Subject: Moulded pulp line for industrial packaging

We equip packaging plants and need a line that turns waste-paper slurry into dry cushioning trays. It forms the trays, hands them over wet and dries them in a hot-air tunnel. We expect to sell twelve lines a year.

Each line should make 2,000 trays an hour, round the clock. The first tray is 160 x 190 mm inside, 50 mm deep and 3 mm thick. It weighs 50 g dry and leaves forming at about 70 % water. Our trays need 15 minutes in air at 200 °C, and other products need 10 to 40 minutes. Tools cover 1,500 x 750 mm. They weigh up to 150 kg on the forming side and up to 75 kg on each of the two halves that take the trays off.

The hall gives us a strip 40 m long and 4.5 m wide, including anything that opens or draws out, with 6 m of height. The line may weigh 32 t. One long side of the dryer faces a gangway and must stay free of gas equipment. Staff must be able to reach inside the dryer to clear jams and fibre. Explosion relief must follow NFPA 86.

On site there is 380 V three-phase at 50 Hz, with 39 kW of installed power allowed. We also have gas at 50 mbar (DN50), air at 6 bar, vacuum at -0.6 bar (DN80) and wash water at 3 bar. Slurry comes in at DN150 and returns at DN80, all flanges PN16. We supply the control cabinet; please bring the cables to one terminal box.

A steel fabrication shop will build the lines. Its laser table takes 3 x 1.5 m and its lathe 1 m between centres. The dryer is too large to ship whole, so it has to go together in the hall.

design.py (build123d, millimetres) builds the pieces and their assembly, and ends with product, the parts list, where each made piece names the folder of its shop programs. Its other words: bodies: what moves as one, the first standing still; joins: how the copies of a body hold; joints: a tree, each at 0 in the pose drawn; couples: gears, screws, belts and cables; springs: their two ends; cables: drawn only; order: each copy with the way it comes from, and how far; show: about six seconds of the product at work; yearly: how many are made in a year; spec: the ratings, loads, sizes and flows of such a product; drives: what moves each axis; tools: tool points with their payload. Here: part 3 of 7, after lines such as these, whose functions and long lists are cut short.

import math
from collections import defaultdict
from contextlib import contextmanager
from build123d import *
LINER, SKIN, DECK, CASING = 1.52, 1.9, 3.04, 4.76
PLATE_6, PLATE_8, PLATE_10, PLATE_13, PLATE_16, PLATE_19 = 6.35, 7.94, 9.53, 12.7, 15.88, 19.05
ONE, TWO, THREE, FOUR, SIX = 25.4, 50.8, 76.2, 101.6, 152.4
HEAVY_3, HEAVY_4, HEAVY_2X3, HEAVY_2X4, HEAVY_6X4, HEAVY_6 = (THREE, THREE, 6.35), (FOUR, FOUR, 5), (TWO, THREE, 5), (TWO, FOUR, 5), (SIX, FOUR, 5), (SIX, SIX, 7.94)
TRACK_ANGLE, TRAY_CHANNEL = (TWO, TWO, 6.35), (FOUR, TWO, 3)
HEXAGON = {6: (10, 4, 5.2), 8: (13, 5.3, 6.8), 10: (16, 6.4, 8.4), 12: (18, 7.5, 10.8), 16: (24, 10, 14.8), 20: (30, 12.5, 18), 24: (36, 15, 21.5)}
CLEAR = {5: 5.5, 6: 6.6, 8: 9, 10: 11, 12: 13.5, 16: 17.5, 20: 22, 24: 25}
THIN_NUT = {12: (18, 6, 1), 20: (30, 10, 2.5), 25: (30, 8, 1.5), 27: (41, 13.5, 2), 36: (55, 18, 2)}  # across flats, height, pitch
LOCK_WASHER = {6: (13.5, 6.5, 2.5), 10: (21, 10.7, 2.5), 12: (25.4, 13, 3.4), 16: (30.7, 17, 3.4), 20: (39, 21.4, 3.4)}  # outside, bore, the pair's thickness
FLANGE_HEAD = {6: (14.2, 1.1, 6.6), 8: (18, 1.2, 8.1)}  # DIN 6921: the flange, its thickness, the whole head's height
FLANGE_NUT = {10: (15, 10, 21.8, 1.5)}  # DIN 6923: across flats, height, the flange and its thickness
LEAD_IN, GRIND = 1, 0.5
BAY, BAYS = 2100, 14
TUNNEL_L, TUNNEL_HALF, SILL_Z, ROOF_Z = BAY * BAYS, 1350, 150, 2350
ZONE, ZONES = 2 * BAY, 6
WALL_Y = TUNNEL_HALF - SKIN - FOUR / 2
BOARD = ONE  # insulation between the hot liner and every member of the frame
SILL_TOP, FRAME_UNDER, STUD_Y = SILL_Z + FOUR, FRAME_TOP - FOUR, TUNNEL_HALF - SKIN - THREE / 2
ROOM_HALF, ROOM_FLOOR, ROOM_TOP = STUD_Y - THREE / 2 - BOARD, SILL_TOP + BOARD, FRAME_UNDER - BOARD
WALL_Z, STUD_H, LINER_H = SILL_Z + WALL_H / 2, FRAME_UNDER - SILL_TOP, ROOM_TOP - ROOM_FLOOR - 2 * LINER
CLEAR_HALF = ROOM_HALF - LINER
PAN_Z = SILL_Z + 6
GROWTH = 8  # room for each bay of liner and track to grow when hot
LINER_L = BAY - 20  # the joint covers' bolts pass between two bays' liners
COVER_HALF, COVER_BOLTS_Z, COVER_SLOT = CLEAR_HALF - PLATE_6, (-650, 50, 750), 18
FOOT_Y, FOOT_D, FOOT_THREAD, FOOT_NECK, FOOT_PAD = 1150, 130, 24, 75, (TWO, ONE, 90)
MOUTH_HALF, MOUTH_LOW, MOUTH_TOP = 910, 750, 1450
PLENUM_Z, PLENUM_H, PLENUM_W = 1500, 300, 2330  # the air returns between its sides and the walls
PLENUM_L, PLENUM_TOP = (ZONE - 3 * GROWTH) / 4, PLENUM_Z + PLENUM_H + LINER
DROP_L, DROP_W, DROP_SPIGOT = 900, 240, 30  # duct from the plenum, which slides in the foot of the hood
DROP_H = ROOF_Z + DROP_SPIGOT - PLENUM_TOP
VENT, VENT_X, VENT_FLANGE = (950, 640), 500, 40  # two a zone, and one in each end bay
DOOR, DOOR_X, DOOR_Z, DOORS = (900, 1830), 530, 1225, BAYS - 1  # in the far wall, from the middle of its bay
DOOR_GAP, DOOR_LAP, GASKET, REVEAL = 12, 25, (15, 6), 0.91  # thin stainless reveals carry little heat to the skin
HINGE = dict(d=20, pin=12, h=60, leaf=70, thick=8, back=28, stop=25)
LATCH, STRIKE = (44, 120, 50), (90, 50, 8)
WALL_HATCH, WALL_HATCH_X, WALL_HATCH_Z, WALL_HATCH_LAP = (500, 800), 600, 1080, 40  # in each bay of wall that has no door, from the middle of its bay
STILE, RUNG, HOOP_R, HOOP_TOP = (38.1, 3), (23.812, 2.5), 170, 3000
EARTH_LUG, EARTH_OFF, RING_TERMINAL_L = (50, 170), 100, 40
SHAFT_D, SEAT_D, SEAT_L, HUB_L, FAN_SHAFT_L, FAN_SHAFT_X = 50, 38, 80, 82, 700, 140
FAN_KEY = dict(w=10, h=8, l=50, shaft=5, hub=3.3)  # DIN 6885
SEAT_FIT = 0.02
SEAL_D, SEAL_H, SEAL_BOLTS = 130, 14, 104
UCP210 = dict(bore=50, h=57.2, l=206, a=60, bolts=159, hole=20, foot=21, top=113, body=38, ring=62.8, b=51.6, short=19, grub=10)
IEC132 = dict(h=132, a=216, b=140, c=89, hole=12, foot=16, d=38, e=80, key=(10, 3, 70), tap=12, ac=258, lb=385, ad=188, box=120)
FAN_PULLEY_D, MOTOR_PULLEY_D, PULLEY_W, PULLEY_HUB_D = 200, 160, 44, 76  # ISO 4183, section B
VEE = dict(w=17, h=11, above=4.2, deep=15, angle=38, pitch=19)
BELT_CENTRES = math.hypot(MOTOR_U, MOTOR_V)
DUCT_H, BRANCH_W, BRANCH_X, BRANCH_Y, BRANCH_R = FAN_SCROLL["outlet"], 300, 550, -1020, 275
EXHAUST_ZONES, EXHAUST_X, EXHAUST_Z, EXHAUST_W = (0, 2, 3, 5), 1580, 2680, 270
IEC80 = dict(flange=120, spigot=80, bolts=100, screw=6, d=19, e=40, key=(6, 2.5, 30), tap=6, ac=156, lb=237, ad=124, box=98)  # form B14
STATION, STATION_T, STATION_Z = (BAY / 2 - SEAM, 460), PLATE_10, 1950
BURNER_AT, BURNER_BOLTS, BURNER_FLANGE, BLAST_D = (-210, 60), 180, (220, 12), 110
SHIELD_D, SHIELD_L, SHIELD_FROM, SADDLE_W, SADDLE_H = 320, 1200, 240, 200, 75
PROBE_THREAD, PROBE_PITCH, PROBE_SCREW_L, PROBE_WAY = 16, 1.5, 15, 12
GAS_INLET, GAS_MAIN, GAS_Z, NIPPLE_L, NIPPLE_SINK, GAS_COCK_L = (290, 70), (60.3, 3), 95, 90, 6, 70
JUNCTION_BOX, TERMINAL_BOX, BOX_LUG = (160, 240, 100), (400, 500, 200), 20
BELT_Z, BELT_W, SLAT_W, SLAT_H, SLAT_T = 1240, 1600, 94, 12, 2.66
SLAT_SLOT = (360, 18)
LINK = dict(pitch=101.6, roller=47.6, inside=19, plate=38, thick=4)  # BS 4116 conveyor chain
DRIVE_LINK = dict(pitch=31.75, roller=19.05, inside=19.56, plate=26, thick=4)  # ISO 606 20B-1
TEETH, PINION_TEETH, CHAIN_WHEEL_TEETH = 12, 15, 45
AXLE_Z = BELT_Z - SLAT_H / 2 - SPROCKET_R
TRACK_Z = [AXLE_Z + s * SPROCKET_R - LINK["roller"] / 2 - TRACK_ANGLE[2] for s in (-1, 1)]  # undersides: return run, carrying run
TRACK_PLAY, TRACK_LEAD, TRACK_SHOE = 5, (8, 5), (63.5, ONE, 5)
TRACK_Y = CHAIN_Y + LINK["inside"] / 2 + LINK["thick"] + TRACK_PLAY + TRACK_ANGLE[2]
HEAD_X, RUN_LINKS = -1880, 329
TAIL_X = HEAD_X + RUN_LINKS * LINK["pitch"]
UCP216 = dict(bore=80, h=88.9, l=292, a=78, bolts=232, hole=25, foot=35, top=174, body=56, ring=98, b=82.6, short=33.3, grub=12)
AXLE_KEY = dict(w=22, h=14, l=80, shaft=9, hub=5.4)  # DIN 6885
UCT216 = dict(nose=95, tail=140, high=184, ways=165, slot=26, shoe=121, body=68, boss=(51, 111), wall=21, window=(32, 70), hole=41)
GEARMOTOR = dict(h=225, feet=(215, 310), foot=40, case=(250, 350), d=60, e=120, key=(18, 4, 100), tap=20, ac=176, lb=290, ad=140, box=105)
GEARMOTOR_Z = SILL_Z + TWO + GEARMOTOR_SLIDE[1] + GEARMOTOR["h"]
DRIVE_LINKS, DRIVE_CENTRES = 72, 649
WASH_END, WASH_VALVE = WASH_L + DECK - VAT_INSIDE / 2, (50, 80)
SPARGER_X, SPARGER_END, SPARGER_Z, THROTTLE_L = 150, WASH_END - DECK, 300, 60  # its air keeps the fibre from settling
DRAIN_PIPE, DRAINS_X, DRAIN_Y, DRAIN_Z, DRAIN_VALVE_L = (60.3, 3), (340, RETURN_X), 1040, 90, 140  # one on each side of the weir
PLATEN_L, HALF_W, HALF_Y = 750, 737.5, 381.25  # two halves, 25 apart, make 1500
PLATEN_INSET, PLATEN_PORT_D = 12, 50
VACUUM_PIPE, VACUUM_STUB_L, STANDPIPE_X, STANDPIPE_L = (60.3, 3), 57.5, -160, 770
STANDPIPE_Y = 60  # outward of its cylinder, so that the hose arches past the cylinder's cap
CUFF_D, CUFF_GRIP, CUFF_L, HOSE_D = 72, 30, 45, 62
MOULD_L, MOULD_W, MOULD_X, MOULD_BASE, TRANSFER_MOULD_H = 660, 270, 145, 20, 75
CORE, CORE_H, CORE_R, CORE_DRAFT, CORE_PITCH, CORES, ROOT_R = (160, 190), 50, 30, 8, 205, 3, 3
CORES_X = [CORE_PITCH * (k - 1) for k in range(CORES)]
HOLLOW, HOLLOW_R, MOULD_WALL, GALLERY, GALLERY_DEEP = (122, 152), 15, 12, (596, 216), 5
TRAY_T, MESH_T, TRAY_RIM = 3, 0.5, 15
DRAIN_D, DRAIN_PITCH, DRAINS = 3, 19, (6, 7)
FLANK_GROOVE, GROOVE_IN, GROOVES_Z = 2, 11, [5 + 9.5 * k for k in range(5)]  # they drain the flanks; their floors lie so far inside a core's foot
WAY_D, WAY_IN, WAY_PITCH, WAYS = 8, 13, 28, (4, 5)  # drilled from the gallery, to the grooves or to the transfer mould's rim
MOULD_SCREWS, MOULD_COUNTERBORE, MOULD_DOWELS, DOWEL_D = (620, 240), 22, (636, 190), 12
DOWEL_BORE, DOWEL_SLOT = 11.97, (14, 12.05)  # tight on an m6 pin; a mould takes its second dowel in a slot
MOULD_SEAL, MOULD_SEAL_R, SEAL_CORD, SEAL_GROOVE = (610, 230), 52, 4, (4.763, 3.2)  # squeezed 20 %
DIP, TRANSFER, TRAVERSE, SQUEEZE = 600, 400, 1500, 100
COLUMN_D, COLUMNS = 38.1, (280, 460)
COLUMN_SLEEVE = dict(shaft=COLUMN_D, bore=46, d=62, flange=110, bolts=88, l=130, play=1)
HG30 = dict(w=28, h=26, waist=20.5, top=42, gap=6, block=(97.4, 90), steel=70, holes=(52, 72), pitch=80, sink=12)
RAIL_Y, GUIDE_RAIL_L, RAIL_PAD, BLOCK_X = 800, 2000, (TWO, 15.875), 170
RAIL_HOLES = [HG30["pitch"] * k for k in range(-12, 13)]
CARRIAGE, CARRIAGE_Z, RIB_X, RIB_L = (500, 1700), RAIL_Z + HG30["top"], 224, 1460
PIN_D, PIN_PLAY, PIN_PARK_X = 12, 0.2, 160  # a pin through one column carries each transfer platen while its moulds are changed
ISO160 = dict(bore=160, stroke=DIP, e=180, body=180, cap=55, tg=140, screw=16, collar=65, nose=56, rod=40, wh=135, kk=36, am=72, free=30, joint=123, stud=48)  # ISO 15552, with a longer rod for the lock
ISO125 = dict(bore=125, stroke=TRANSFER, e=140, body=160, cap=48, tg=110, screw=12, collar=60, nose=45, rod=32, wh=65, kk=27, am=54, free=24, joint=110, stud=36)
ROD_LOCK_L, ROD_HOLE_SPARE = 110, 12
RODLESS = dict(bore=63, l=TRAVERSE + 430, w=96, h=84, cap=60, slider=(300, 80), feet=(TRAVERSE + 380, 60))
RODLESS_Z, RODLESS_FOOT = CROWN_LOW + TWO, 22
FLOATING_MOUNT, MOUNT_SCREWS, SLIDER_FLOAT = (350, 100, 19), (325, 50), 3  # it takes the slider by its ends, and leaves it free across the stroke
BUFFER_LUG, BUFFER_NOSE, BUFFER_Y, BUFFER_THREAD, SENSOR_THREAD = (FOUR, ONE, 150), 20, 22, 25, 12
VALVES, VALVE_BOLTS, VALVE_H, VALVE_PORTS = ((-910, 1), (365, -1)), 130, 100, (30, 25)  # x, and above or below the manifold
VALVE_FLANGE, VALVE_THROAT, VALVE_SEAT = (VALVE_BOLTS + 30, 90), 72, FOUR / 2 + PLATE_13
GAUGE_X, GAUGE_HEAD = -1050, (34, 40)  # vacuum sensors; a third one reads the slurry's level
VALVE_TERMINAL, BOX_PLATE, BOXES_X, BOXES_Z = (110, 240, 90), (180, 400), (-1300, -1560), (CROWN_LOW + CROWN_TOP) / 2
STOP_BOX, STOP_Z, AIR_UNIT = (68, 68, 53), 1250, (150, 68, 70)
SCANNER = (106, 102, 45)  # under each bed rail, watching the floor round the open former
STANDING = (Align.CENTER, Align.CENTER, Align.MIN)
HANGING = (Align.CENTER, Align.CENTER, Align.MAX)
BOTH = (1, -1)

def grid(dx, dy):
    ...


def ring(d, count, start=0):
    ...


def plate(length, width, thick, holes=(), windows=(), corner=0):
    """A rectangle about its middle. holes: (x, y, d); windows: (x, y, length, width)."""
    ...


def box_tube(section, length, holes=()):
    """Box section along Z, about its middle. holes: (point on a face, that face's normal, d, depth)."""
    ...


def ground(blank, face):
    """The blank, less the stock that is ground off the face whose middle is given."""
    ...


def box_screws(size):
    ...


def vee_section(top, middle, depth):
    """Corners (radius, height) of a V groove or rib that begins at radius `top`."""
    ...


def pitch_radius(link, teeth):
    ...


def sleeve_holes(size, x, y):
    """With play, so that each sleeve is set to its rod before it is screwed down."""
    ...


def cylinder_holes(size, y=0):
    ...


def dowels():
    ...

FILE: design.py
def make_carriage_plate():
    holes = [*[(x, y, CLEAR[8]) for x, y in grid(*MOUNT_SCREWS)], *[(x, y, 6) for x, y in box_screws(VALVE_TERMINAL)]]
    holes += [(x + u, y + v, CLEAR[10]) for x, y in grid(2 * BLOCK_X, 2 * RAIL_Y) for u, v in grid(*HG30["holes"])]
    for s in BOTH:
        holes += [*cylinder_holes(ISO125, s * HALF_Y), (STANDPIPE_X, s * (HALF_Y + STANDPIPE_Y), VACUUM_PIPE[0] + 10), (PIN_PARK_X, s * HALF_Y, PIN_D + PIN_PLAY)]
        holes += [hole for x, y in grid(*COLUMNS) for hole in sleeve_holes(COLUMN_SLEEVE, x, s * HALF_Y + y)]
    return ground(plate(*CARRIAGE, PLATE_19, holes, corner=15), (0, 0, -PLATE_19 / 2))


def make_carriage_rib():
    return box_tube(HEAVY_2X4, RIB_L)


def tray_form(grow, height):
    """The drafted body of one cushioning tray, standing on Z = 0."""
    with BuildPart() as form:
        with BuildSketch():
            RectangleRounded(CORE[0] + 2 * grow, CORE[1] + 2 * grow, CORE_R + grow)
        extrude(amount=height, taper=CORE_DRAFT)
    return form.part


def crown_drains():
    return [((i - (DRAINS[0] - 1) / 2) * DRAIN_PITCH, (j - (DRAINS[1] - 1) / 2) * DRAIN_PITCH * (-1) ** i) for i in range(DRAINS[0]) for j in range(DRAINS[1])]


def rim_drains():
    across, along = (sorted({p[axis] for p in crown_drains()}) for axis in (0, 1))
    return [p for s in BOTH for p in [*[(s * u, s * (CORE[1] + TRAY_RIM) / 2) for u in across], *[(s * (CORE[0] + TRAY_RIM) / 2, -s * v) for v in along]]]


def ways(inset):
    """Round each core, so far inside its foot."""
    across, along = ([(k - (count - 1) / 2) * WAY_PITCH for k in range(count)] for count in WAYS)
    points = [p for s in BOTH for p in [*[(s * u, s * (CORE[1] / 2 - inset)) for u in across], *[(s * (CORE[0] / 2 - inset), -s * v) for v in along]]]
    return [(x + u, v) for x in CORES_X for u, v in points]


def dowel_seats():
    with BuildSketch() as seats:
        with Locations(dowels()[0]):
            Circle((DOWEL_D + SEAT_FIT) / 2)
        with Locations(dowels()[1]):
            SlotOverall(*DOWEL_SLOT)
    return seats.sketch


def flank_groove():
    with BuildSketch() as groove:
        with GridLocations(CORE_PITCH, 0, CORES, 1):
            RectangleRounded(*CORE, CORE_R)
            RectangleRounded(*[side - 2 * GROOVE_IN for side in CORE], CORE_R - GROOVE_IN, mode=Mode.SUBTRACT)
    return groove.sketch


def core_roots(block):
    land = block.faces().filter_by(Plane.XY).group_by(Axis.Z)[1][0]
    return [edge for wire in land.inner_wires() for edge in wire.edges()]


def cored_block():
    with BuildPart() as piece:
        Box(MOULD_L, MOULD_W, MOULD_BASE, align=STANDING)
        with Locations(*[(x, 0, MOULD_BASE) for x in CORES_X]):
            add(tray_form(0, CORE_H))
        fillet(core_roots(piece.part), ROOT_R)
    return piece.part


def seal_groove():
    with BuildSketch() as groove:
        for s, mode in zip(BOTH, (Mode.ADD, Mode.SUBTRACT)):
            RectangleRounded(*[side + s * SEAL_GROOVE[0] for side in MOULD_SEAL], MOULD_SEAL_R + s * SEAL_GROOVE[0] / 2, mode=mode)
    return groove.sketch


def make_forming_mould():
    with BuildPart() as piece:
        add(cored_block())
        extrude(seal_groove(), SEAL_GROOVE[1], mode=Mode.SUBTRACT)
        with BuildSketch():
            RectangleRounded(*GALLERY, CORE_R + TRAY_RIM)
        extrude(amount=GALLERY_DEEP, mode=Mode.SUBTRACT)
        with BuildSketch():
            with GridLocations(CORE_PITCH, 0, CORES, 1):
                RectangleRounded(*HOLLOW, HOLLOW_R)
        extrude(amount=MOULD_BASE + CORE_H - MOULD_WALL, mode=Mode.SUBTRACT)
        with Locations(*[(x + u, v) for x in CORES_X for u, v in crown_drains() + rim_drains()]):
            Hole(DRAIN_D / 2)
        with Locations(*grid(*MOULD_SCREWS)):
            Hole(CLEAR[10] / 2)
        extrude(dowel_seats(), MOULD_BASE, mode=Mode.SUBTRACT)
        for z in GROOVES_Z:
            extrude(Pos(0, 0, MOULD_BASE + z) * flank_groove(), FLANK_GROOVE, mode=Mode.SUBTRACT)
        with Locations(*[Location((x, y), math.copysign(90, y) * (abs(y) > CORE[0] / 2)) for x, y in ways(WAY_IN)]):
            Hole(WAY_D / 2, MOULD_BASE + GROOVES_Z[-1] + FLANK_GROOVE + 0.5)
    return piece.part


def make_transfer_mould():
    with BuildPart() as piece:
        Box(MOULD_L, MOULD_W, TRANSFER_MOULD_H, align=STANDING)
        with Locations(*[Location((x, 0, TRANSFER_MOULD_H), (180, 0, 0)) for x in CORES_X]):
            add(tray_form(TRAY_T, CORE_H), mode=Mode.SUBTRACT)
        fillet([edge for floor in piece.faces().filter_by(Plane.XY).group_by(Axis.Z)[1] for edge in floor.edges()], ROOT_R)
        extrude(seal_groove(), SEAL_GROOVE[1], mode=Mode.SUBTRACT)
        with BuildSketch():
            with GridLocations(CORE_PITCH, 0, CORES, 1):
                RectangleRounded(*HOLLOW, HOLLOW_R)
        extrude(amount=TRANSFER_MOULD_H - CORE_H - MOULD_WALL, mode=Mode.SUBTRACT)
        with Locations(*[(x + u, v) for x in CORES_X for u, v in crown_drains()]):
            Hole(DRAIN_D / 2)
        with Locations(*[(u, v, TRANSFER_MOULD_H) for u, v in grid(*MOULD_SCREWS)]):
            CounterBoreHole(CLEAR[10] / 2, MOULD_COUNTERBORE / 2, TRANSFER_MOULD_H - MOULD_BASE)
        extrude(dowel_seats(), MOULD_BASE, mode=Mode.SUBTRACT)
        with BuildSketch():
            RectangleRounded(*GALLERY, CORE_R + TRAY_RIM)
        extrude(amount=GALLERY_DEEP, mode=Mode.SUBTRACT)
        with Locations(*ways(-TRAY_RIM / 2)):
            Hole(WAY_D / 2, TRANSFER_MOULD_H - MOULD_WALL)
            Hole(DRAIN_D / 2)
    return piece.part


def make_mesh_clamp():
    with BuildPart() as piece:
        with BuildSketch():
            RectangleRounded(MOULD_L, MOULD_W, 5)
            with GridLocations(CORE_PITCH, 0, CORES, 1):
                RectangleRounded(CORE[0] + 2 * TRAY_RIM, CORE[1] + 2 * TRAY_RIM, CORE_R + TRAY_RIM, mode=Mode.SUBTRACT)
            with Locations(*grid(*MOULD_SCREWS)):
                Circle(CLEAR[10] / 2, mode=Mode.SUBTRACT)
        extrude(amount=DECK)
    return piece.part


def make_box_plate():
    return plate(*BOX_PLATE, PLATE_6, [(x, y, 6) for x, y in box_screws(JUNCTION_BOX)], corner=10)


# ---------------------------------------------------------------- bought parts

def hexagon(d, height):
    with BuildPart() as piece:
        with BuildSketch():
            RegularPolygon(HEXAGON[d][0] / 2, 6, major_radius=False)
        extrude(amount=height)
    return piece.part


def make_bolt(d, length):
    with BuildPart() as piece:
        add(hexagon(d, HEXAGON[d][1]))
        Cylinder(d / 2, length, align=HANGING)
    return piece.part


def make_flange_bolt(d, length):
    flange, thick, high = FLANGE_HEAD[d]
    with BuildPart() as piece:
        add(hexagon(d, high))
        Cylinder(flange / 2, thick, align=STANDING)
        Cylinder(d / 2, length, align=HANGING)
    return piece.part


def make_screw(d, length):
    with BuildPart() as piece:
        Cylinder(HEXAGON[d][0] / 2, d, align=STANDING)
        Cylinder(d / 2, length, align=HANGING)
        with BuildSketch(Plane.XY.offset(d)):
            RegularPolygon(round(0.8 * d) / 2, 6, major_radius=False)
        extrude(amount=-0.55 * d, mode=Mode.SUBTRACT)
    return piece.part


def make_panel_screw(d, length):
    with BuildPart() as piece:
        Cylinder(0.875 * d, 0.55 * d, align=STANDING)
        fillet(piece.edges().group_by(Axis.Z)[-1], 0.48 * d)
        Cylinder(d / 2, length, align=HANGING)
        with BuildSketch(Plane.XY.offset(0.55 * d)):
            RegularPolygon(d / 3, 6, major_radius=False)
        extrude(amount=-0.35 * d, mode=Mode.SUBTRACT)
    return piece.part


def make_set_screw(d, length):
    with BuildPart() as piece:
        Cylinder(d / 2, length, align=HANGING)
        with BuildSketch():
            RegularPolygon(d / 4, 6, major_radius=False)
        extrude(amount=-0.6 * d, mode=Mode.SUBTRACT)
    return piece.part


def make_nut(d):
    with BuildPart() as piece:
        add(hexagon(d, HEXAGON[d][2]))
        Hole(d / 2)
    return piece.part


def make_flange_nut(d):
    flats, high, flange, thick = FLANGE_NUT[d]
    with BuildPart() as piece:
        with BuildSketch():
            RegularPolygon(flats / 2, 6, major_radius=False)
        extrude(amount=high)
        Cylinder(flange / 2, thick, align=STANDING)
        Hole(d / 2)
    return piece.part


def make_thin_nut(d):
    with BuildPart() as piece:
        with BuildSketch():
            RegularPolygon(THIN_NUT[d][0] / 2, 6, major_radius=False)
            Circle(d / 2, mode=Mode.SUBTRACT)
        extrude(amount=THIN_NUT[d][1])
    return piece.part


def make_lock_washer(d):
    outside, bore, thick = LOCK_WASHER[d]
    with BuildPart() as piece:
        Cylinder(outside / 2, thick, align=STANDING)
        Hole(bore / 2)
    return piece.part


def make_stud(d, length):
    with BuildPart() as piece:
        Cylinder(d / 2, length, align=HANGING)
    return piece.part


def parallel_key(key):
    with BuildPart() as piece:
        with BuildSketch():
            SlotOverall(key["l"], key["w"])
        extrude(amount=key["h"])
    return piece.part


def make_fan_key():
    return parallel_key(FAN_KEY)

def pillow_housing(size):
    """Stands on Z = 0, with the shaft along X and the bolts on Y."""
    hub = size["top"] - size["h"]
    with BuildPart() as piece:
        with BuildSketch():
            RectangleRounded(size["a"], size["l"], 0.3 * size["a"])
            with GridLocations(0, size["bolts"], 1, 2):
                Circle(size["hole"] / 2, mode=Mode.SUBTRACT)
        extrude(amount=size["foot"])
        with BuildSketch(Plane.YZ):
            Rectangle(2 * hub, size["h"], align=(Align.CENTER, Align.MIN))
            with Locations((0, size["h"])):
                Circle(hub)
        extrude(amount=size["body"] / 2, both=True)
        with Locations((0, 0, size["h"])):
            Cylinder(3.5, hub + 8, align=STANDING)  # grease nipple
            Cylinder(size["ring"] / 2 + 0.05, size["l"], rotation=(0, 90, 0), mode=Mode.SUBTRACT)
    return piece.part


def grub_at(size):
    return size["b"] - size["short"] - 0.7 * size["grub"]


def pillow_ring(size):
    with BuildPart() as piece:
        with BuildSketch(Plane.YZ.offset(-size["short"])):
            with Locations((0, size["h"])):
                Circle(size["ring"] / 2)
                Circle(size["bore"] / 2, mode=Mode.SUBTRACT)
        extrude(amount=size["b"])
        with Locations((grub_at(size), 0, size["h"] + size["ring"] / 2)):
            Hole(size["grub"] / 2, size["ring"] / 2)
    return piece.part


def make_fan_bearing_housing():
    return pillow_housing(UCP210)


def make_fan_bearing_ring():
    return pillow_ring(UCP210)


def motor_body(size):
    """Finned stator, cowl and terminal box (toward +X), behind the shaft's shoulder at Z = 0."""
    ac, front, back = size["ac"], -0.14 * size["ac"], 0.4 * size["ac"] - size["lb"]
    with BuildPart() as piece:
        with BuildSketch(Plane.XY.offset(front)):
            Circle(0.43 * ac)
            with PolarLocations(0.45 * ac, 24):
                Rectangle(0.1 * ac, 0.02 * ac)
        extrude(amount=back - front)
        with Locations((0, 0, back)):
            Cylinder(ac / 2, size["lb"] + back, align=HANGING)
        chamfer(piece.edges().group_by(Axis.Z)[0], 0.06 * ac)
        with Locations((0, 0, front)):
            Cylinder(0.46 * ac, 0.05 * ac, align=STANDING)
            Cylinder(0.2 * ac, -front - 1, align=STANDING)
        with Locations((size["ad"], 0, terminal_z(size))):
            Box(size["ad"] - 0.4 * ac, size["box"], size["box"], align=(Align.MAX, Align.CENTER, Align.CENTER))
    return piece.part


def terminal_z(size):
    return -0.14 * size["ac"] - 0.62 * size["box"]


def rotor_core(size, play=0):
    """Shaft and squirrel cage behind the shoulder; with play, the room that they turn in."""
    with BuildPart() as piece:
        with Locations((0, 0, 100 * play)):
            Cylinder(0.6 * size["d"] + play, 0.85 * size["lb"] + 101 * play, align=HANGING)
        with Locations((0, 0, -0.42 * size["lb"])):
            Cylinder(0.22 * size["ac"] + 10 * play, 0.35 * size["lb"] + 2 * play)
    return piece.part


def output_shaft(size):
    wide, proud, long = size["key"]
    with BuildPart() as piece:
        Cylinder(size["d"] / 2, size["e"], align=STANDING)
        chamfer(piece.edges().group_by(Axis.Z)[-1], LEAD_IN)
        with Locations((size["d"] / 2, 0, size["e"] / 2)):
            Box(2 * proud, wide, long)
        with Locations((0, 0, size["e"])):
            Hole(size["tap"] / 2, 2.5 * size["tap"])
    return piece.part


def motor_rotor(size):
    with BuildPart() as piece:
        add(rotor_core(size))
        add(output_shaft(size))
    return piece.part


def make_fan_motor():
    size = IEC132
    with BuildPart() as piece:
        add(motor_body(size))
        with BuildSketch(Plane.YZ.offset(-size["h"])):
            with Locations((0, -size["c"] - size["b"] / 2)):
                Rectangle(size["a"] + 34, size["b"] + 36)
                with GridLocations(size["a"], size["b"], 2, 2):
                    Circle(size["hole"] / 2, mode=Mode.SUBTRACT)
        extrude(amount=size["foot"])
        add(rotor_core(size, 0.05), mode=Mode.SUBTRACT)
    return piece.part


def make_fan_motor_rotor():
    return motor_rotor(IEC132)


def make_exhaust_motor():
    size = IEC80
    with BuildPart() as piece:
        add(motor_body(size))
        Cylinder(size["flange"] / 2, 16, align=HANGING)
        Cylinder(size["spigot"] / 2, 3, align=STANDING)
        with Locations(*ring(size["bolts"], 4, 45)):
            Hole(size["screw"] / 2, 14)
        Cylinder(SHAFT_D / 2 + 3, 6, mode=Mode.SUBTRACT)
        add(rotor_core(size, 0.05), mode=Mode.SUBTRACT)
    return piece.part


def make_exhaust_motor_rotor():
    return motor_rotor(IEC80)


def wrapped_outline(r1, r2, centres):
    """What a belt or chain encloses, from a wheel at the origin to one on +X."""
    lean = math.asin((r1 - r2) / centres)
    first, second = (r1 * math.sin(lean), r1 * math.cos(lean)), (centres + r2 * math.sin(lean), r2 * math.cos(lean))
    with BuildSketch() as outline:
        with BuildLine():
            Line(first, second)
            ThreePointArc(second, (centres + r2, 0), (second[0], -second[1]))
            Line((second[0], -second[1]), (first[0], -first[1]))
            ThreePointArc((first[0], -first[1]), (-r1, 0), first)
        make_face()
    return outline.sketch


def make_fan_belt():
    top = FAN_PULLEY_D / 2 + VEE["above"]
    lean = math.asin((FAN_PULLEY_D - MOTOR_PULLEY_D) / 2 / BELT_CENTRES)
    outward = Vector(math.sin(lean), math.cos(lean))
    with BuildPart() as piece:
        with BuildSketch(Plane((0, 0, 0), outward, outward.cross(Vector(0, 0, 1)))):
            for s in BOTH:
                Polygon(*vee_section(top, s * VEE["pitch"] / 2, VEE["h"]), align=None)
                with Locations((top, s * VEE["pitch"] / 2)):
                    Rectangle(1, VEE["w"], align=(Align.MIN, Align.CENTER))
            with Locations((top + 2, 0)):
                Rectangle(2, VEE["pitch"] + VEE["w"])  # tie band
        sweep(path=wrapped_outline(FAN_PULLEY_D / 2, MOTOR_PULLEY_D / 2, BELT_CENTRES).wire())
    return piece.part


def make_shaft_seal():
    with BuildPart() as piece:
        Cylinder(SEAL_D / 2, SEAL_H, align=STANDING)
        Hole(SHAFT_D / 2 + 0.1)
        with Locations(*ring(SEAL_BOLTS, 2)):
            Hole(CLEAR[8] / 2)
    return piece.part


def make_burner():
    """Flange on Z = 0, blast tube below it, Y up."""
    with BuildPart() as piece:
        with BuildSketch():
            RectangleRounded(BURNER_FLANGE[0], BURNER_FLANGE[0], 20)
            with GridLocations(BURNER_BOLTS, BURNER_BOLTS, 2, 2):
                Circle(CLEAR[10] / 2, mode=Mode.SUBTRACT)
        extrude(amount=BURNER_FLANGE[1])
        Cylinder(BLAST_D / 2, 440)
        with BuildSketch(Plane.YZ):
            with Locations((-70, 260)):
                Circle(140)  # blower
            with Locations((30, 260)):
                RectangleRounded(170, 280, 25)  # flame controller and ignition
        extrude(amount=70, both=True)
        with Locations((70, -70, 260)):
            Cylinder(55, 120, rotation=(0, 90, 0), align=STANDING)  # blower motor
        with Locations((0, 0, GAS_INLET[1])):
            Cylinder(14, GAS_INLET[0], rotation=(90, 0, 0), align=STANDING)  # gas inlet
        with Locations((0, -200, GAS_INLET[1])):
            Box(80, 110, 70)  # double gas valve
        with Locations((0, 0, -220)):
            Hole(BLAST_D / 2 - 3, 100)
    return piece.part


def make_gas_cock():
    with BuildPart() as piece:
        Cylinder(14, GAS_COCK_L, align=STANDING)
        with Locations((0, 0, GAS_COCK_L / 2)):
            Cylinder(22, 36)
            Cylinder(7, 42, rotation=(0, 90, 0), align=STANDING)
            with Locations((42, 0, -10)):
                Box(4, 20, 110, align=STANDING)  # lever, open
        Hole(RUNG[0] / 2 - RUNG[1])
    return piece.part


def make_explosion_vent():
    """Its frame lies on Z = 0, and the panel's insulation reaches down to the ceiling."""
    with BuildPart() as piece:
        with BuildSketch():
            RectangleRounded(*[side + 2 * VENT_FLANGE for side in VENT], 10)
        extrude(amount=DECK)
        Box(*VENT, 12, align=STANDING)
        Box(*VENT, ROOF_Z - ROOM_TOP + LINER, align=HANGING)
    return piece.part


def make_wall_hatch():
    """Its frame lies on Z = 0, and the panel's insulation reaches in to the liner. The panel's screws are left out."""
    with BuildPart() as piece:
        with BuildSketch():
            RectangleRounded(*[side + 2 * WALL_HATCH_LAP for side in WALL_HATCH], 10)
        extrude(amount=DECK)
        Box(*WALL_HATCH, 12, align=STANDING)
        Box(*WALL_HATCH, TUNNEL_HALF - CLEAR_HALF, align=HANGING)
        with BuildSketch(Plane.YZ.offset(142), Plane.YZ.offset(-158)):  # grips
            with Locations((0, 30)):
                RectangleRounded(140, 60, 16)
                RectangleRounded(116, 44, 8, mode=Mode.SUBTRACT)
        extrude(amount=16)
    return piece.part


def make_hinge_post():
    """The half on the wall, about the pin. The door lies along -X; it and its leaf meet the lug when it stands square."""
    size, r = HINGE, HINGE["d"] / 2
    with BuildPart() as piece:
        with BuildSketch():
            with Locations((size["back"], size["stop"])):
                Rectangle(size["back"] + r - size["thick"], size["stop"] + r + SKIN + GASKET[1], align=Align.MAX)
        extrude(amount=size["h"], both=True)
        with Locations((r + 1, r + 1)):
            Box(4 * r, 4 * r, size["h"], align=(Align.MAX, Align.MAX, Align.MIN), mode=Mode.SUBTRACT)
        Cylinder(r, size["h"], align=HANGING)
        Box(r, size["stop"], size["h"], align=(Align.MAX, Align.MIN, Align.MAX))
        Cylinder(size["pin"] / 2, size["h"] + 1, align=STANDING)
        with Locations((0, 0, size["h"] + 0.5)):
            Cylinder(r - 1, 4, align=STANDING)
    return piece.part


def make_hinge_leaf():
    size, r = HINGE, HINGE["d"] / 2
    with BuildPart() as piece:
        with BuildSketch():
            Circle(r)
            with Locations((0, -r)):
                Rectangle(size["leaf"], size["thick"], align=(Align.MAX, Align.MIN))
            Circle(size["pin"] / 2 + 0.05, mode=Mode.SUBTRACT)
        extrude(amount=size["h"])
    return piece.part


def make_door_latch():
    """On the wall at Z = 0. The sprung rollers that grip the strike lie inside it."""
    with BuildPart() as piece:
        with BuildSketch():
            RectangleRounded(*LATCH[:2], 5)
        extrude(amount=LATCH[2])
        with Locations((-2, 0, GASKET[1] + SKIN)):
            Box(LATCH[0], STRIKE[1] + 0.1, LATCH[2], align=(Align.MIN, Align.CENTER, Align.MIN), mode=Mode.SUBTRACT)
    return piece.part


def make_door_strike():
    long, wide, thick = STRIKE
    with BuildPart() as piece:
        with Locations((0, 0, GASKET[1] + SKIN)):
            Box(long, wide, thick, align=(Align.MIN, Align.CENTER, Align.MIN))
        with BuildSketch(Plane.YZ.offset(long)):  # pull handle
            with Locations((0, GASKET[1] + SKIN + 30)):
                RectangleRounded(140, 60, 16)
                RectangleRounded(116, 60 - 2 * thick, 8, mode=Mode.SUBTRACT)
        extrude(amount=-16)
    return piece.part


def make_ring_terminal():
    with BuildPart() as piece:
        with BuildSketch():
            SlotCenterPoint((10, 0), (0, 0), 17)
            Circle(4.2, mode=Mode.SUBTRACT)
        extrude(amount=2.5)
        with Locations((RING_TERMINAL_L, 0, 6.5)):
            Cylinder(6, 22, rotation=(0, 90, 0), align=HANGING)
    return piece.part


def probe(reach, head_d, head_l):
    with BuildPart() as piece:
        add(hexagon(PROBE_THREAD, 12))
        Cylinder(PROBE_THREAD / 2, PROBE_SCREW_L, align=HANGING)
        Cylinder(4, reach, align=HANGING)
        Cylinder(6, 40, align=STANDING)
        with Locations((0, 0, 40)):
            Cylinder(head_d / 2, head_l, align=STANDING)
        chamfer(piece.edges().group_by(Axis.Z)[-1], 6)
    return piece.part


def make_thermocouple():
    return probe(640, 60, 50)  # its tip lies in the air that is blown on the trays


def make_airflow_switch():
    return probe(540, 84, 50)  # its probe reaches into the plenum, where the fan makes pressure


def make_exhaust_flow_switch():
    return probe(150, 84, 50)  # its pitot probe stands in the riser, where the air is fastest


def make_drain_plug():
    with BuildPart() as piece:
        Cylinder(10.5, 3, align=STANDING)
        Cylinder(PROBE_THREAD / 2, 12, align=HANGING)
        with BuildSketch(Plane.XY.offset(3)):
            RegularPolygon(4, 6, major_radius=False)
        extrude(amount=-7.5, mode=Mode.SUBTRACT)
    return piece.part


def make_pressure_sensor():
    return probe(20, *GAUGE_HEAD)


def enclosure(size):
    """Back on Z = 0, with a fixing lug above and below."""
    w, h, deep = size
    with BuildPart() as piece:
        with BuildSketch():
            RectangleRounded(w, h, 6)
        extrude(amount=deep)
        chamfer(piece.edges().group_by(Axis.Z)[-1], 2)
        with BuildSketch():
            SlotOverall(h + 2 * BOX_LUG, BOX_LUG, rotation=90)
            with Locations(*box_screws(size)):
                Circle(CLEAR[6] / 2, mode=Mode.SUBTRACT)
        extrude(amount=4)
    return piece.part


def make_junction_box():
    return enclosure(JUNCTION_BOX)


def make_terminal_box():
    return enclosure(TERMINAL_BOX)


def make_valve_terminal():
    w, h, deep = VALVE_TERMINAL
    with BuildPart() as piece:
        add(enclosure(VALVE_TERMINAL))
        with Locations((0, 0, deep)):
            with GridLocations(0, h / 5, 1, 4):
                Box(w, 3, deep, mode=Mode.SUBTRACT)  # valve slices and the input module
    return piece.part


def make_stop_button():
    with BuildPart() as piece:
        add(enclosure(STOP_BOX))
        Cylinder(14, STOP_BOX[2] + 20, align=STANDING)
        with Locations((0, 0, STOP_BOX[2] + 20)):
            Cylinder(20, 19, align=STANDING)
        fillet(piece.edges().group_by(Axis.Z)[-1], 9)
    return piece.part


def make_safety_scanner():
    with BuildPart() as piece:
        add(enclosure(SCANNER))
        with Locations((0, 0, SCANNER[2])):
            Cone(33, 43, 35, align=STANDING)
    return piece.part


def make_wash_valve():
    d, length = WASH_VALVE
    with BuildPart() as piece:
        Cylinder(PROBE_THREAD / 2, PROBE_SCREW_L, align=HANGING)
        add(hexagon(PROBE_THREAD, 12))
        with Locations((0, 0, 12)):
            Cylinder(d / 2, length - 12, align=STANDING)
        Cylinder(8, length + 30, align=STANDING)  # hose tail
        Hole(5)
    return piece.part


def make_drain_valve():
    with BuildPart() as piece:
        Cylinder(DRAIN_PIPE[0] / 2, DRAIN_VALVE_L, align=STANDING)
        with Locations((0, 0, DRAIN_VALVE_L / 2)):
            Cylinder(50, 70)
            Cylinder(12, 85, rotation=(0, 90, 0), align=STANDING)
            with Locations((85, -15)):
                Box(5, 130, 24, align=(Align.CENTER, Align.MIN, Align.CENTER))  # lever, shut
        with Locations((0, 0, 0), (0, 0, DRAIN_VALVE_L)):
            Hole(DRAIN_PIPE[0] / 2 - DRAIN_PIPE[1], 35)
    return piece.part


def make_air_throttle():
    with BuildPart() as piece:
        Cylinder(PROBE_THREAD / 2, PROBE_SCREW_L, align=HANGING)
        add(hexagon(PROBE_THREAD, THROTTLE_L - 20))
        Cylinder(10, THROTTLE_L, align=STANDING)
        Hole(4)
        with Locations((10, 0, THROTTLE_L / 3)):
            Cylinder(7, 25, rotation=(0, 90, 0), align=STANDING)  # needle with lock nut
    return piece.part


def make_hose_cuff():
    with BuildPart() as piece:
        with Locations((0, 0, -CUFF_GRIP)):
            Cylinder(CUFF_D / 2, CUFF_L, align=STANDING)
        with Locations((0, 0, -CUFF_GRIP / 2)):
            Cylinder(CUFF_D / 2 + 1, 12)
            with Locations((CUFF_D / 2 + 4, 0)):
                Box(10, 24, 14)  # the clip's worm
        Hole(VACUUM_PIPE[0] / 2)
        Cylinder(HOSE_D / 2, CUFF_L, align=STANDING, mode=Mode.SUBTRACT)
    return piece.part


def make_lock_pin():
    with BuildPart() as piece:
        Cylinder(PIN_D / 2, 70, align=HANGING)
        Cylinder(8.5, 3, align=STANDING)
        with Locations((0, 0, 3)):
            Cylinder(14, 18, align=STANDING)
    return piece.part


def make_air_unit():
    w, h, deep = AIR_UNIT
    with BuildPart() as piece:
        add(enclosure(STOP_BOX))
        with Locations((0, 0, STOP_BOX[2] + deep / 2)):
            Box(w, h, deep)
            with Locations((-w / 4, 0)):
                Cylinder(28, 150, rotation=(90, 0, 0), align=STANDING)  # filter bowl
                Cylinder(22, 90, rotation=(-90, 0, 0), align=STANDING)  # regulator knob
                Cylinder(25, deep / 2 + 22, align=STANDING)  # gauge
    return piece.part


def make_signal_lamp():
    with BuildPart() as piece:
        Cylinder(45, 130, align=STANDING)
        fillet(piece.edges().group_by(Axis.Z)[-1], 30)
        Cylinder(10, 22, align=HANGING)
    return piece.part


def make_proximity_switch():
    with BuildPart() as piece:
        Cylinder(SENSOR_THREAD / 2, 70, align=HANGING)
    return piece.part


def make_shock_absorber():
    """Drawn pushed in, with its nose on Z = 0."""
    with BuildPart() as piece:
        Cylinder(11, 12, align=HANGING)
        with Locations((0, 0, -12)):
            Cylinder(BUFFER_THREAD / 2, 105, align=HANGING)
    return piece.part


def make_vacuum_valve():
    with BuildPart() as piece:
        with BuildSketch():
            SlotOverall(*VALVE_FLANGE)
            with Locations(*ring(VALVE_BOLTS, 2)):
                Circle(CLEAR[8] / 2, mode=Mode.SUBTRACT)
        extrude(amount=12)
        Cylinder(44, VALVE_H - 35, align=STANDING)
        Cylinder(VACUUM_PIPE[0] / 2, VALVE_H, align=STANDING)
        Cylinder(VALVE_THROAT / 2, 15, align=STANDING, mode=Mode.SUBTRACT)
        Hole(PLATEN_PORT_D / 2)
    return piece.part


def make_axle_key():
    return parallel_key(AXLE_KEY)


def make_dowel():
    with BuildPart() as piece:
        Cylinder(DOWEL_D / 2, 2 * DOWEL_D, align=STANDING)
    return piece.part


def make_axle_bearing_housing():
    return pillow_housing(UCP216)


def make_axle_bearing_ring():
    return pillow_ring(UCP216)


def make_take_up_housing():
    """The shaft lies along X, and the push rod comes from +Y."""
    size = UCT216
    with BuildPart() as piece:
        Box(size["boss"][0], size["shoe"], size["high"])
        Box(size["boss"][0], size["tail"], size["boss"][1], align=(Align.CENTER, Align.MIN, Align.CENTER))
        Cylinder(size["nose"], size["body"], rotation=(0, 90, 0))
        Box(size["body"], 2 * size["tail"], size["high"], mode=Mode.INTERSECT)
        with Locations(*[(0, 0, s * (size["ways"] + size["slot"]) / 2) for s in BOTH]):
            Box(size["slot"], 2 * size["nose"], size["slot"], mode=Mode.SUBTRACT)
        with Locations((0, size["tail"] - size["wall"] - size["window"][0] / 2)):
            Box(size["body"], *size["window"], mode=Mode.SUBTRACT)
            Cylinder(size["hole"] / 2, size["tail"], rotation=(-90, 0, 0), align=STANDING, mode=Mode.SUBTRACT)
        Cylinder(UCP216["ring"] / 2 + 0.05, size["body"], rotation=(0, 90, 0), mode=Mode.SUBTRACT)
    return piece.part


def make_take_up_ring():
    return pillow_ring({**UCP216, "h": 0})


GEARMOTOR_FEET = [(u, v - 40 - GEARMOTOR["feet"][1] / 2) for u, v in grid(*GEARMOTOR["feet"])]
GEAR_CASE_L = GEARMOTOR["feet"][1]


def make_gear_motor():
    size = GEARMOTOR
    wide, high = size["case"]
    with BuildPart() as piece:
        with BuildSketch(Plane.XY.offset(-80)):
            with Locations((high / 2 - size["h"], 0)):
                RectangleRounded(high, wide, 60)
        extrude(amount=80 - GEAR_CASE_L)
        with Locations((0, 0, -1)):
            Cylinder(75, 80, align=HANGING)
        with Locations((0, 0, -GEAR_CASE_L + 20)):
            add(motor_body(size))
        with BuildSketch(Plane.YZ.offset(-size["h"])):
            with Locations((0, -40 - size["feet"][1] / 2)):
                Rectangle(size["feet"][0] + 60, size["feet"][1] + 55)
            with Locations(*GEARMOTOR_FEET):
                Circle(CLEAR[16] / 2, mode=Mode.SUBTRACT)
        extrude(amount=size["foot"])
        add(rotor_core(size, 0.05), mode=Mode.SUBTRACT)
    return piece.part


def make_gear_motor_shaft():
    return motor_rotor(GEARMOTOR)


def chain_pins(link, n1, n2, centres, links, start=0.0):
    """Pins one pitch apart, clockwise from where the chain leaves the top of the first sprocket."""
    r1, r2 = pitch_radius(link, n1), pitch_radius(link, n2)
    lean = math.degrees(math.asin((r1 - r2) / centres))
    run, wrap = centres * math.cos(math.radians(lean)) / link["pitch"], n2 * (0.5 - lean / 180)
    pins = []
    for s in (k + start % 1 for k in range(links)):
        if s < run:
            pins.append(Vector(s * link["pitch"], r1).rotate(Axis.Z, -lean))
        elif s < run + wrap:
            pins.append(Vector(centres, 0) + Vector(0, r2).rotate(Axis.Z, -lean - (s - run) * 360 / n2))
        elif s < 2 * run + wrap:
            pins.append(Vector((2 * run + wrap - s) * link["pitch"], -r1).rotate(Axis.Z, lean))
        else:
            pins.append(Vector(0, -r1).rotate(Axis.Z, lean - (s - 2 * run - wrap) * 360 / n1))
    return pins


DRIVE_FALL = math.asin((AXLE_Z - GEARMOTOR_Z) / DRIVE_CENTRES)
DRIVE_LEAN = math.asin((pitch_radius(DRIVE_LINK, CHAIN_WHEEL_TEETH) - pitch_radius(DRIVE_LINK, PINION_TEETH)) / DRIVE_CENTRES)
DRIVE_PINS = chain_pins(DRIVE_LINK, CHAIN_WHEEL_TEETH, PINION_TEETH, DRIVE_CENTRES, DRIVE_LINKS, -(DRIVE_FALL + DRIVE_LEAN) / math.tau * CHAIN_WHEEL_TEETH)
BELT_PINS = chain_pins(LINK, TEETH, TEETH, TAIL_X - HEAD_X, 2 * RUN_LINKS + TEETH)


def roller_chain(link, n1, n2, centres, pins):
    r1, r2, half = pitch_radius(link, n1), pitch_radius(link, n2), link["plate"] / 2
    with BuildPart() as piece:
        for z in (link["inside"] / 2, -link["inside"] / 2 - link["thick"]):
            with BuildSketch(Plane.XY.offset(z)):
                add(wrapped_outline(r1 + half, r2 + half, centres))
                add(wrapped_outline(r1 - half, r2 - half, centres), mode=Mode.SUBTRACT)
            extrude(amount=link["thick"])
        with Locations(*pins):
            Cylinder(link["roller"] / 2, link["inside"])
    return piece.part


def make_conveyor_chain():
    return roller_chain(LINK, TEETH, TEETH, TAIL_X - HEAD_X, BELT_PINS)


def make_drive_chain():
    return roller_chain(DRIVE_LINK, CHAIN_WHEEL_TEETH, PINION_TEETH, DRIVE_CENTRES, DRIVE_PINS)


def make_slat_belt():
    with BuildPart() as slat:
        Box(SLAT_W, SLAT_H, BELT_W)
        with Locations((0, -SLAT_T)):
            Box(SLAT_W - 2 * SLAT_T, SLAT_H, BELT_W, mode=Mode.SUBTRACT)
        with BuildSketch(Plane.XZ):
            with GridLocations(0.4 * SLAT_W, BELT_W / 4 - 10, 2, 4):
                Rectangle(*SLAT_SLOT, rotation=90)
        extrude(amount=-SLAT_H, mode=Mode.SUBTRACT)
    links = zip(BELT_PINS, BELT_PINS[1:] + BELT_PINS[:1])
    return Part(Compound([slat.solid().moved(Plane((p + q) / 2, q - p, (0, 0, 1)).location) for p, q in links]).wrapped)


def make_mould_mesh():
    with BuildPart() as piece:
        Box(MOULD_L, MOULD_W, 2 * MESH_T)
        with Locations(*[(x, 0, MESH_T) for x in CORES_X]):
            add(tray_form(MESH_T, CORE_H))
        fillet(core_roots(piece.part), ROOT_R)
        with Locations((0, 0, -MOULD_BASE)):
            add(cored_block(), mode=Mode.SUBTRACT)
        with Locations(*grid(*MOULD_SCREWS)):
            Hole(CLEAR[10] / 2)
    return piece.part


def make_mould_seal():
    with BuildSketch(Plane.XY.offset(SEAL_GROOVE[1] - SEAL_CORD / 2)) as centre_line:
        RectangleRounded(*MOULD_SEAL, MOULD_SEAL_R)
    path = centre_line.sketch.wire()
    with BuildPart() as piece:
        with BuildSketch(Plane(path @ 0, z_dir=path % 0)):
            Circle(SEAL_CORD / 2)
        sweep(path=path)
    return piece.part


def rail_section(length, play):
    w, waist, h = HG30["w"] / 2 + play, HG30["waist"] / 2 + play, HG30["h"]
    with BuildPart() as bar:
        with BuildSketch(Plane.YZ):
            Polygon((0, 0), (w, 0), (w, 0.45 * h), (waist, 0.58 * h), (waist, 0.68 * h), (w, 0.8 * h), (w, h + play), (0, h + play), align=None)
            mirror(about=Plane.YZ)
        extrude(amount=length / 2, both=True)
    return bar.part


def make_profile_rail():
    with BuildPart() as piece:
        add(rail_section(GUIDE_RAIL_L, 0))
        with Locations(*[(x, 0, HG30["h"]) for x in RAIL_HOLES]):
            CounterBoreHole(CLEAR[8] / 2, 7, HG30["sink"])
    return piece.part


def make_guide_block():
    long, wide = HG30["block"]
    with BuildPart() as piece:
        with Locations((0, 0, HG30["top"])):
            Box(HG30["steel"], wide, 16, align=HANGING)
            with GridLocations(*HG30["holes"], 2, 2):
                Hole(5)
        with Locations((0, 0, HG30["gap"])):
            Box(long, 58, HG30["top"] - HG30["gap"] - 1.5, align=STANDING)
        add(rail_section(long, 0.05), mode=Mode.SUBTRACT)
    return piece.part


def cylinder_body(size):
    """Mounting face on Z = 0, rod toward +Z."""
    long, e, cap = size["body"] + size["stroke"], size["e"], size["cap"]
    with BuildPart() as piece:
        with BuildSketch(Plane.XY.offset(-cap), Plane.XY.offset(-long)):
            RectangleRounded(e, e, 0.1 * e)
        extrude(amount=cap)
        with BuildSketch(Plane.XY.offset(-cap)):
            Circle(size["bore"] / 2 + 4)
            with GridLocations(size["tg"], size["tg"], 2, 2):
                Circle(size["screw"] / 2 + 0.5)  # tie rods
        extrude(amount=2 * cap - long)
        Cylinder(size["collar"] / 2, size["nose"], align=STANDING)
        with Locations((0, 0, -long / 2)):
            Cylinder(size["bore"] / 2, long - 2 * cap, mode=Mode.SUBTRACT)
        Hole(size["rod"] / 2 + 0.05, 2 * cap)
        with GridLocations(size["tg"], size["tg"], 2, 2):
            Hole(size["screw"] / 2, 2 * size["screw"])
    return piece.part


def cylinder_rod(size):
    back = size["body"] + size["stroke"] - size["cap"] - 0.1
    with BuildPart() as piece:
        with Locations((0, 0, -back)):
            Cylinder(size["bore"] / 2 - 0.05, size["body"] - 2 * size["cap"] - 0.2, align=STANDING)
            Cylinder(size["rod"] / 2, back + size["wh"], align=STANDING)
        with Locations((0, 0, size["wh"])):
            Cylinder(size["kk"] / 2, size["am"], align=STANDING)
    return piece.part


def floating_joint(size):
    with BuildPart() as piece:
        with BuildSketch():
            RegularPolygon(0.76 * size["kk"], 6, major_radius=False)
        extrude(amount=size["joint"])
        with Locations((0, 0, 0.62 * size["joint"])):
            Cylinder(1.15 * size["kk"], 0.45 * size["joint"])
        with Locations((0, 0, size["joint"])):
            Cylinder(size["kk"] / 2, size["stud"], align=STANDING)
        Hole(size["kk"] / 2, size["am"])
    return piece.part


def make_dip_cylinder():
    return cylinder_body(ISO160)


def make_dip_piston():
    return cylinder_rod(ISO160)


def make_rod_lock():
    size = ISO160
    with BuildPart() as piece:
        with BuildSketch():
            RectangleRounded(size["e"], size["e"], 0.1 * size["e"])
        extrude(amount=ROD_LOCK_L)
        Hole(size["rod"] / 2 + 0.1)
        Hole(size["collar"] / 2 + 0.1, size["nose"] - PLATE_19 + 2)
        with GridLocations(size["tg"], size["tg"], 2, 2):
            Hole(CLEAR[size["screw"]] / 2)
    return piece.part


def make_dip_coupler():
    return floating_joint(ISO160)


def make_transfer_cylinder():
    return cylinder_body(ISO125)


def make_transfer_piston():
    return cylinder_rod(ISO125)


def make_transfer_coupler():
    return floating_joint(ISO125)


def make_traverse_cylinder():
    size, free = RODLESS, RODLESS["slider"][0] + TRAVERSE + 2
    with BuildPart() as piece:
        Box(size["l"], size["w"] - 8, size["h"], align=STANDING)
        with GridLocations(size["l"] - size["cap"], 0, 2, 1):
            Box(size["cap"], size["w"], size["h"], align=STANDING)
        with Locations((0, 0, size["h"] / 2)):
            Cylinder(size["bore"] / 2, free, rotation=(0, 90, 0), mode=Mode.SUBTRACT)
            Box(free, 12.2, size["h"], align=STANDING, mode=Mode.SUBTRACT)
        with Locations(*[(x, y, size["h"]) for x, y in grid(*size["feet"])]):
            CounterBoreHole(CLEAR[10] / 2, 9, size["h"] - RODLESS_FOOT)
    return piece.part


def make_traverse_piston():
    size, top = RODLESS, CARRIAGE_Z - RODLESS_Z - SLIDER_FLOAT
    with BuildPart() as piece:
        with Locations((-TRAVERSE / 2, 0, size["h"] / 2)):
            Cylinder(size["bore"] / 2 - 0.05, size["slider"][0], rotation=(0, 90, 0))
            Box(size["slider"][0] / 2, 12, top - size["h"] / 2, align=STANDING)
        with Locations((-TRAVERSE / 2, 0, top)):
            Box(*size["slider"], top - size["h"] - 1, align=HANGING)
    return piece.part


def make_floating_mount():
    long, wide = RODLESS["slider"]
    with BuildPart() as piece:
        Box(*FLOATING_MOUNT, align=HANGING)
        Box(long, wide + 2 * SLIDER_FLOAT, FLOATING_MOUNT[2], align=HANGING, mode=Mode.SUBTRACT)
        with Locations(*grid(*MOUNT_SCREWS)):
            Hole(4)
    return piece.part


# ---------------------------------------------------------------- where each copy goes, what holds it, and in which order

X, Y, Z = Vector(1, 0, 0), Vector(0, 1, 0), Vector(0, 0, 1)
PLACES, BODIES, JOINS = defaultdict(list), defaultdict(list, frame=[]), []
JOINTS, COUPLES, DRIVES, SPRINGS, CABLES = [], [], [], [], []
BENCHES, MOVING = [[]], ["frame"]


class Station:
    """Local coordinates of a sub-assembly; sx or sy = -1 builds it the other way round."""

    def __init__(self, x=0, y=0, z=0, sx=1, sy=1):
        self.origin, self.sx, self.sy = Vector(x, y, z), sx, sy

    def way(self, v):
        v = Vector(v)
        return Vector(self.sx * v.X, self.sy * v.Y, v.Z)

    def point(self, p):
        return self.origin + self.way(p)

    def sub(self, x=0, y=0, z=0, sx=1, sy=1):
        return Station(*self.point((x, y, z)), self.sx * sx, self.sy * sy)

    def lay(self, p, u=X, v=Y):
        """Places a flat or sawn piece with its own X and Y along u and v."""
        return Plane(self.point(p), self.way(u), self.way(u).cross(self.way(v))).location

    def aim(self, p, axis=Z, u=None):
        """Places a piece with its own Z along axis and its own X along u."""
        return Plane(self.point(p), self.way((Y if abs(axis.X) > 0.9 else X) if u is None else u), self.way(axis)).location


LINE = Station()


def step(names, way):
    """way: the move that takes the copies off their place, or a list of such moves."""
    if isinstance(way, str):
        return {"put": names, "in_place": way}
    if isinstance(way, list):
        return {"put": names, "path": [list(move) for move in way]}
    return {"put": names, "from": list(way.normalized()), "travel": way.length}


def copy_of(piece, place, body=None):
    PLACES[piece].append(place)
    name = f"{piece}-{len(PLACES[piece])}"
    BODIES[body or MOVING[-1]].append(name)
    return name


def fit(piece, place, way, *joined, by="weld"):
    name = copy_of(piece, place)
    BENCHES[-1].append(step([name], way))
    JOINS.extend([name, other, by] for other in joined)
    return name


def fit_unit(fixed, moving, body, place, way):
    """A bought unit whose second piece moves with another body."""
    names = [copy_of(fixed, place), copy_of(moving, place, body)]
    BENCHES[-1].append(step(names, way))
    return names


def fasten(piece, station, points, axis, travel=60, *onward):
    names, way = [copy_of(piece, station.aim(p, axis)) for p in points], station.way(axis) * travel
    BENCHES[-1].append(step(names, [way, *onward] if onward else way))
    return names


def lock_down(piece, station, points, axis, *way):
    """Fastens on wedge lock washers."""
    d = int(piece.partition(" M")[2].partition("x")[0])
    fasten(f"Lock washer M{d}", station, points, axis, *way)
    fasten(piece, station, [Vector(p) + axis * LOCK_WASHER[d][2] for p in points], axis, *way)


@contextmanager
def built_aside(name, way):
    BENCHES.append([])
    yield
    steps = BENCHES.pop()
    BENCHES[-1] += [{"group": name, "steps": steps}, step(["@" + name], way)]


@contextmanager
def moving(body):
    MOVING.append(body)
    yield
    MOVING.pop()


def joint(name, kind, on, at, axis, **more):
    JOINTS.append({"name": name, "type": kind, "on": on, "moves": name, "at": list(at), "axis": list(axis), **more})


def zone_station(zone):
    """The fan stands on the +Y side of its station."""
    return Station((zone + 1) * ZONE, sy=1 if zone % 2 else -1)


CRANE = Z * 3000
BAY_STATIONS = [Station((bay + 0.5) * BAY) for bay in range(BAYS)]
BURNER_BAYS = range(2, BAYS - 1, 2)


def stand_on_foot(station, x, y, member, pad="Foot pad", foot="Levelling foot", lug=None):
    fit(pad, station.lay((x, y, SILL_Z - ONE / 2), X, Z), -Z * 100, member)
    fasten(f"Nut M{FOOT_THREAD}", station, [(x, y, SILL_Z - ONE)], -Z)
    fit(foot, station.aim((x, y, 0), Z, Y * math.copysign(1, y) if lug is None else lug), -Z * 120)


def earth(station, member):
    """A bare lug under a far sill, with the bolt for that frame's own earth lead."""
    fit("Earth lug", station.lay((0, EARTH_OFF + (EARTH_LUG[0] - EARTH_LUG[1]) / 2, -PLATE_10 / 2)), Y * 200, member)
    fasten("Ring terminal", station, [(0, EARTH_OFF, 0)], Z)
    fasten("Bolt M8x12", station, [(0, EARTH_OFF, 2.5)], Z)


def close_frame(piece, station, size, u, v, way, *joined):
    """Two folded halves round the station's origin."""
    halves = []
    for s in BOTH:
        halves.append(fit(piece, station.lay((u * size[0] + v * size[1]) * (-s / 2), u * s, v * s), way, *joined, *halves))
    return halves


def lay_bearer(piece, k, top, covers):
    """Welded at its far end; its near end slides on a cleat as it warms."""
    fit("Bearer cleat", LINE.lay((k * BAY, -COVER_HALF, top - TWO), Y, -Z), [Y * 100, X * 200, CRANE], covers[k, -1])
    return fit(piece, LINE.lay((k * BAY, GROWTH / 2, top - TWO / 2), Z, X), [X * 200, CRANE], covers[k, 1])


def erect_base():
    """Floor beams, posts and sills, the insulated floor, wall liners and chain tracks."""
    beams, posts, sills, liners, covers, holders = [], {}, {}, {}, {}, {}
    for k in range(BAYS + 1):
        beams.append(fit("Floor beam", LINE.lay((k * BAY, 0, SILL_Z + FOUR / 2), X, Z), CRANE))
        for s in BOTH:
            stand_on_foot(LINE, k * BAY, s * FOOT_Y, beams[k])
            posts[k, s] = fit("Portal post", LINE.aim((k * BAY, s * STUD_Y, WALL_Z), Z, X * s), CRANE, beams[k])
            if k:
                sills[k - 1, s] = fit("Corner rail", LINE.lay(((k - 0.5) * BAY, s * WALL_Y, SILL_Z + FOUR / 2), Y, Z), CRANE, posts[k - 1, s], posts[k, s])
    for k, bay in enumerate(BAY_STATIONS):
        for s in BOTH:
            fit("Floor pan", bay.lay((0, s * ROOM_HALF / 2, PAN_Z + LINER / 2)), CRANE, beams[k], beams[k + 1], sills[k, s])
        fit("Floor wool", bay.lay((0, 0, (PAN_Z + LINER + ROOM_FLOOR) / 2)), CRANE)
    for k in range(BAYS + 1):
        fit("Floor board", LINE.lay((k * BAY, 0, SILL_TOP + BOARD / 2)), CRANE)
        for s in BOTH:
            fit("Post board", LINE.lay((k * BAY, s * (ROOM_HALF + BOARD / 2), WALL_Z), X, Z), CRANE)
    for k, bay in enumerate(BAY_STATIONS):  # a bay's liner is fast to the covers at one end, and slides behind those at the other
        floors = []
        for s in BOTH:
            floors.append(fit("Floor liner", bay.lay((0, s * ROOM_HALF / 2, ROOM_FLOOR + LINER / 2)), CRANE, *floors))
            far = {-1: "Burner liner" if k in BURNER_BAYS else "Wall liner", 1: "Doorway liner" if k < DOORS else "Wall liner"}
            for end in (-1, 1):
                hatched = end == -s and (s < 0 or k >= DOORS)
                piece = "Hatchway liner" if hatched else far[end] if s > 0 else "Wall liner"
                place = bay.lay((end * LINER_L / 4, s * (ROOM_HALF - LINER / 2), WALL_Z), X * -s if hatched else X, Z)
                liners[k, s, end] = fit(piece, place, CRANE, floors[-1], *[liners.get((k, s, -1))] * (end > 0))
        if k:
            fit("Joint strip", LINE.lay((k * BAY, 0, ROOM_FLOOR + 1.5 * LINER)), CRANE, *floors)
    for k in range(BAYS + 1):
        for s in BOTH:
            covers[k, s] = fit("Joint cover", LINE.lay((k * BAY, s * (COVER_HALF + PLATE_6 / 2), WALL_Z), X, Z), CRANE, *[liners.get((k, s, -1))] * (k < BAYS))
    for s in BOTH:
        fasten("Flange bolt M8x40", LINE, [(k * BAY, s * COVER_HALF, WALL_Z + z) for k in range(BAYS + 1) for z in COVER_BOLTS_Z], -Y * s)
    for z in TRACK_Z:  # a track is welded at its middle, and its ends slide in shoes
        for k in range(BAYS + 1):
            holders[k] = lay_bearer("Track bearer", k, z if k % 2 else z - TRACK_SHOE[2], covers)
            if k % 2 == 0:
                for s in BOTH:
                    fit("Track shoe", LINE.lay((k * BAY, s * (TRACK_Y - TRACK_ANGLE[0] / 2), z - TRACK_SHOE[2]), Y, Z), CRANE, holders[k])
        for k in range(1, BAYS, 2):
            for s in BOTH:
                fit("Chain track", Station(k * BAY, sy=s).lay((0, TRACK_Y, z), -Y, Z), CRANE, holders[k])
    return posts, sills, liners, covers

def erect_plenums(liners, covers):
    """Each plenum is a ribbed box on three bearers: it is welded to the middle one, and grows toward both bulkheads."""
    bearers = {k: lay_bearer("Plenum bearer", k, PLENUM_Z, covers) for k in range(1, BAYS)}
    bulkheads = {k: fit("Zone bulkhead", LINE.lay((k * BAY, GROWTH / 2, (ROOM_TOP + PLENUM_Z) / 2 - LINER), Y, Z), [X * 200, CRANE], bearers[k], covers[k, 1]) for k in range(1, BAYS, 2)}
    for zone in range(ZONES):
        here, level, burner = zone_station(zone), Station(zone_station(zone).origin.X), burner_station(zone)
        floors, webs, lids = [], [], []
        for k in range(4):
            place = level.lay(((k - 1.5) * PLENUM_L, 0, PLENUM_Z), Y, Z)
            floors.append(fit("Probe plenum floor" if k == 2 else "Plenum floor", place, CRANE, *floors[-1:], *[bearers[BURNER_BAYS[zone]]] * (k in (1, 2))))
        for k in range(-4, 5):
            piece, x = ("Plenum rib", k * PLENUM_L / 2) if abs(k) < 4 else ("Plenum end", math.copysign(2 * PLENUM_L - LINER / 2, k))
            webs.append(fit(piece, level.lay((x, 0, PLENUM_Z + (PLENUM_H + LINER) / 2), Y, Z), CRANE, floors[min(k + 4, 7) // 2]))
        for k in range(4):  # plug-welded to the ribs
            lids.append(fit("Plenum lid", here.lay(((k - 1.5) * PLENUM_L, 0, PLENUM_TOP - LINER / 2), -X if k % 2 else X), CRANE, floors[k], *webs[2 * k:2 * k + 3], *lids[-1:]))
        for x, under in ((-BAY / 2, lids[:2]), (BAY / 2, lids[2:])):
            close_frame("Drop duct half", here.sub(x, BRANCH_Y, PLENUM_TOP + DROP_H / 2), (DROP_L, DROP_W), X, Y, CRANE, *under)
        saddles = [fit("Shield saddle", burner.lay((BURNER_AT[0], -SHIELD_FROM - k * SHIELD_L / 4, PLENUM_TOP + SADDLE_H / 2 - STATION_Z), X, Z), CRANE, lids[2]) for k in (1, 3)]
        fit("Heat shield", burner.aim((BURNER_AT[0], -SHIELD_FROM, BURNER_AT[1]), -Y), CRANE, *saddles)
    for end, frame, k, s in ((LINE, 0, 0, -1), (Station(TUNNEL_L, sx=-1), BAYS, BAYS - 1, 1)):
        fit("Mouth lintel", end.lay((0, 0, MOUTH_TOP + TWO / 2), X, Z), end.way(-X) * 300, covers[frame, 1], covers[frame, -1])
        fit("End liner", end.lay(((TWO + LINER) / 2, 0, (ROOM_TOP - LINER + MOUTH_TOP) / 2), Y, Z), CRANE, liners[k, 1, s], liners[k, -1, s])
    return bulkheads


def roof_strips(k):
    """For each strip of a bay's roof: its station, and its ceiling, wool and outer sheet."""
    zone, second = divmod(k - 1, 2)
    side, bay = zone_station(zone).sy, BAY_STATIONS[k]
    plain = "Roof sheet" if 0 <= zone < ZONES else "End roof sheet"
    fan = hood = ("Side ceiling", "Side roof wool", plain)
    middle = ("Middle ceiling", "Middle roof wool", plain)
    if 0 <= zone < ZONES:
        hood = ("Supply ceiling", "Supply roof wool", "Supply roof sheet")
        fan = ("Side vent ceiling", "Side vent wool", "Vent roof sheet") if second else ("Suction ceiling", "Suction roof wool", "Suction roof sheet")
        if second != (side > 0):
            middle = ("Middle vent ceiling", "Middle vent wool", "Vent roof sheet")
        elif zone in EXHAUST_ZONES:
            middle = ("Exhaust ceiling", "Exhaust roof wool", "Exhaust roof sheet")
    else:
        middle = ("Middle vent ceiling", "Middle vent wool", "Vent roof sheet")
    return {side: (bay.sub(sy=side), *fan), -side: (bay.sub(sy=-side), *hood), 0: (bay.sub(sx=1 if second else -1), *middle)}
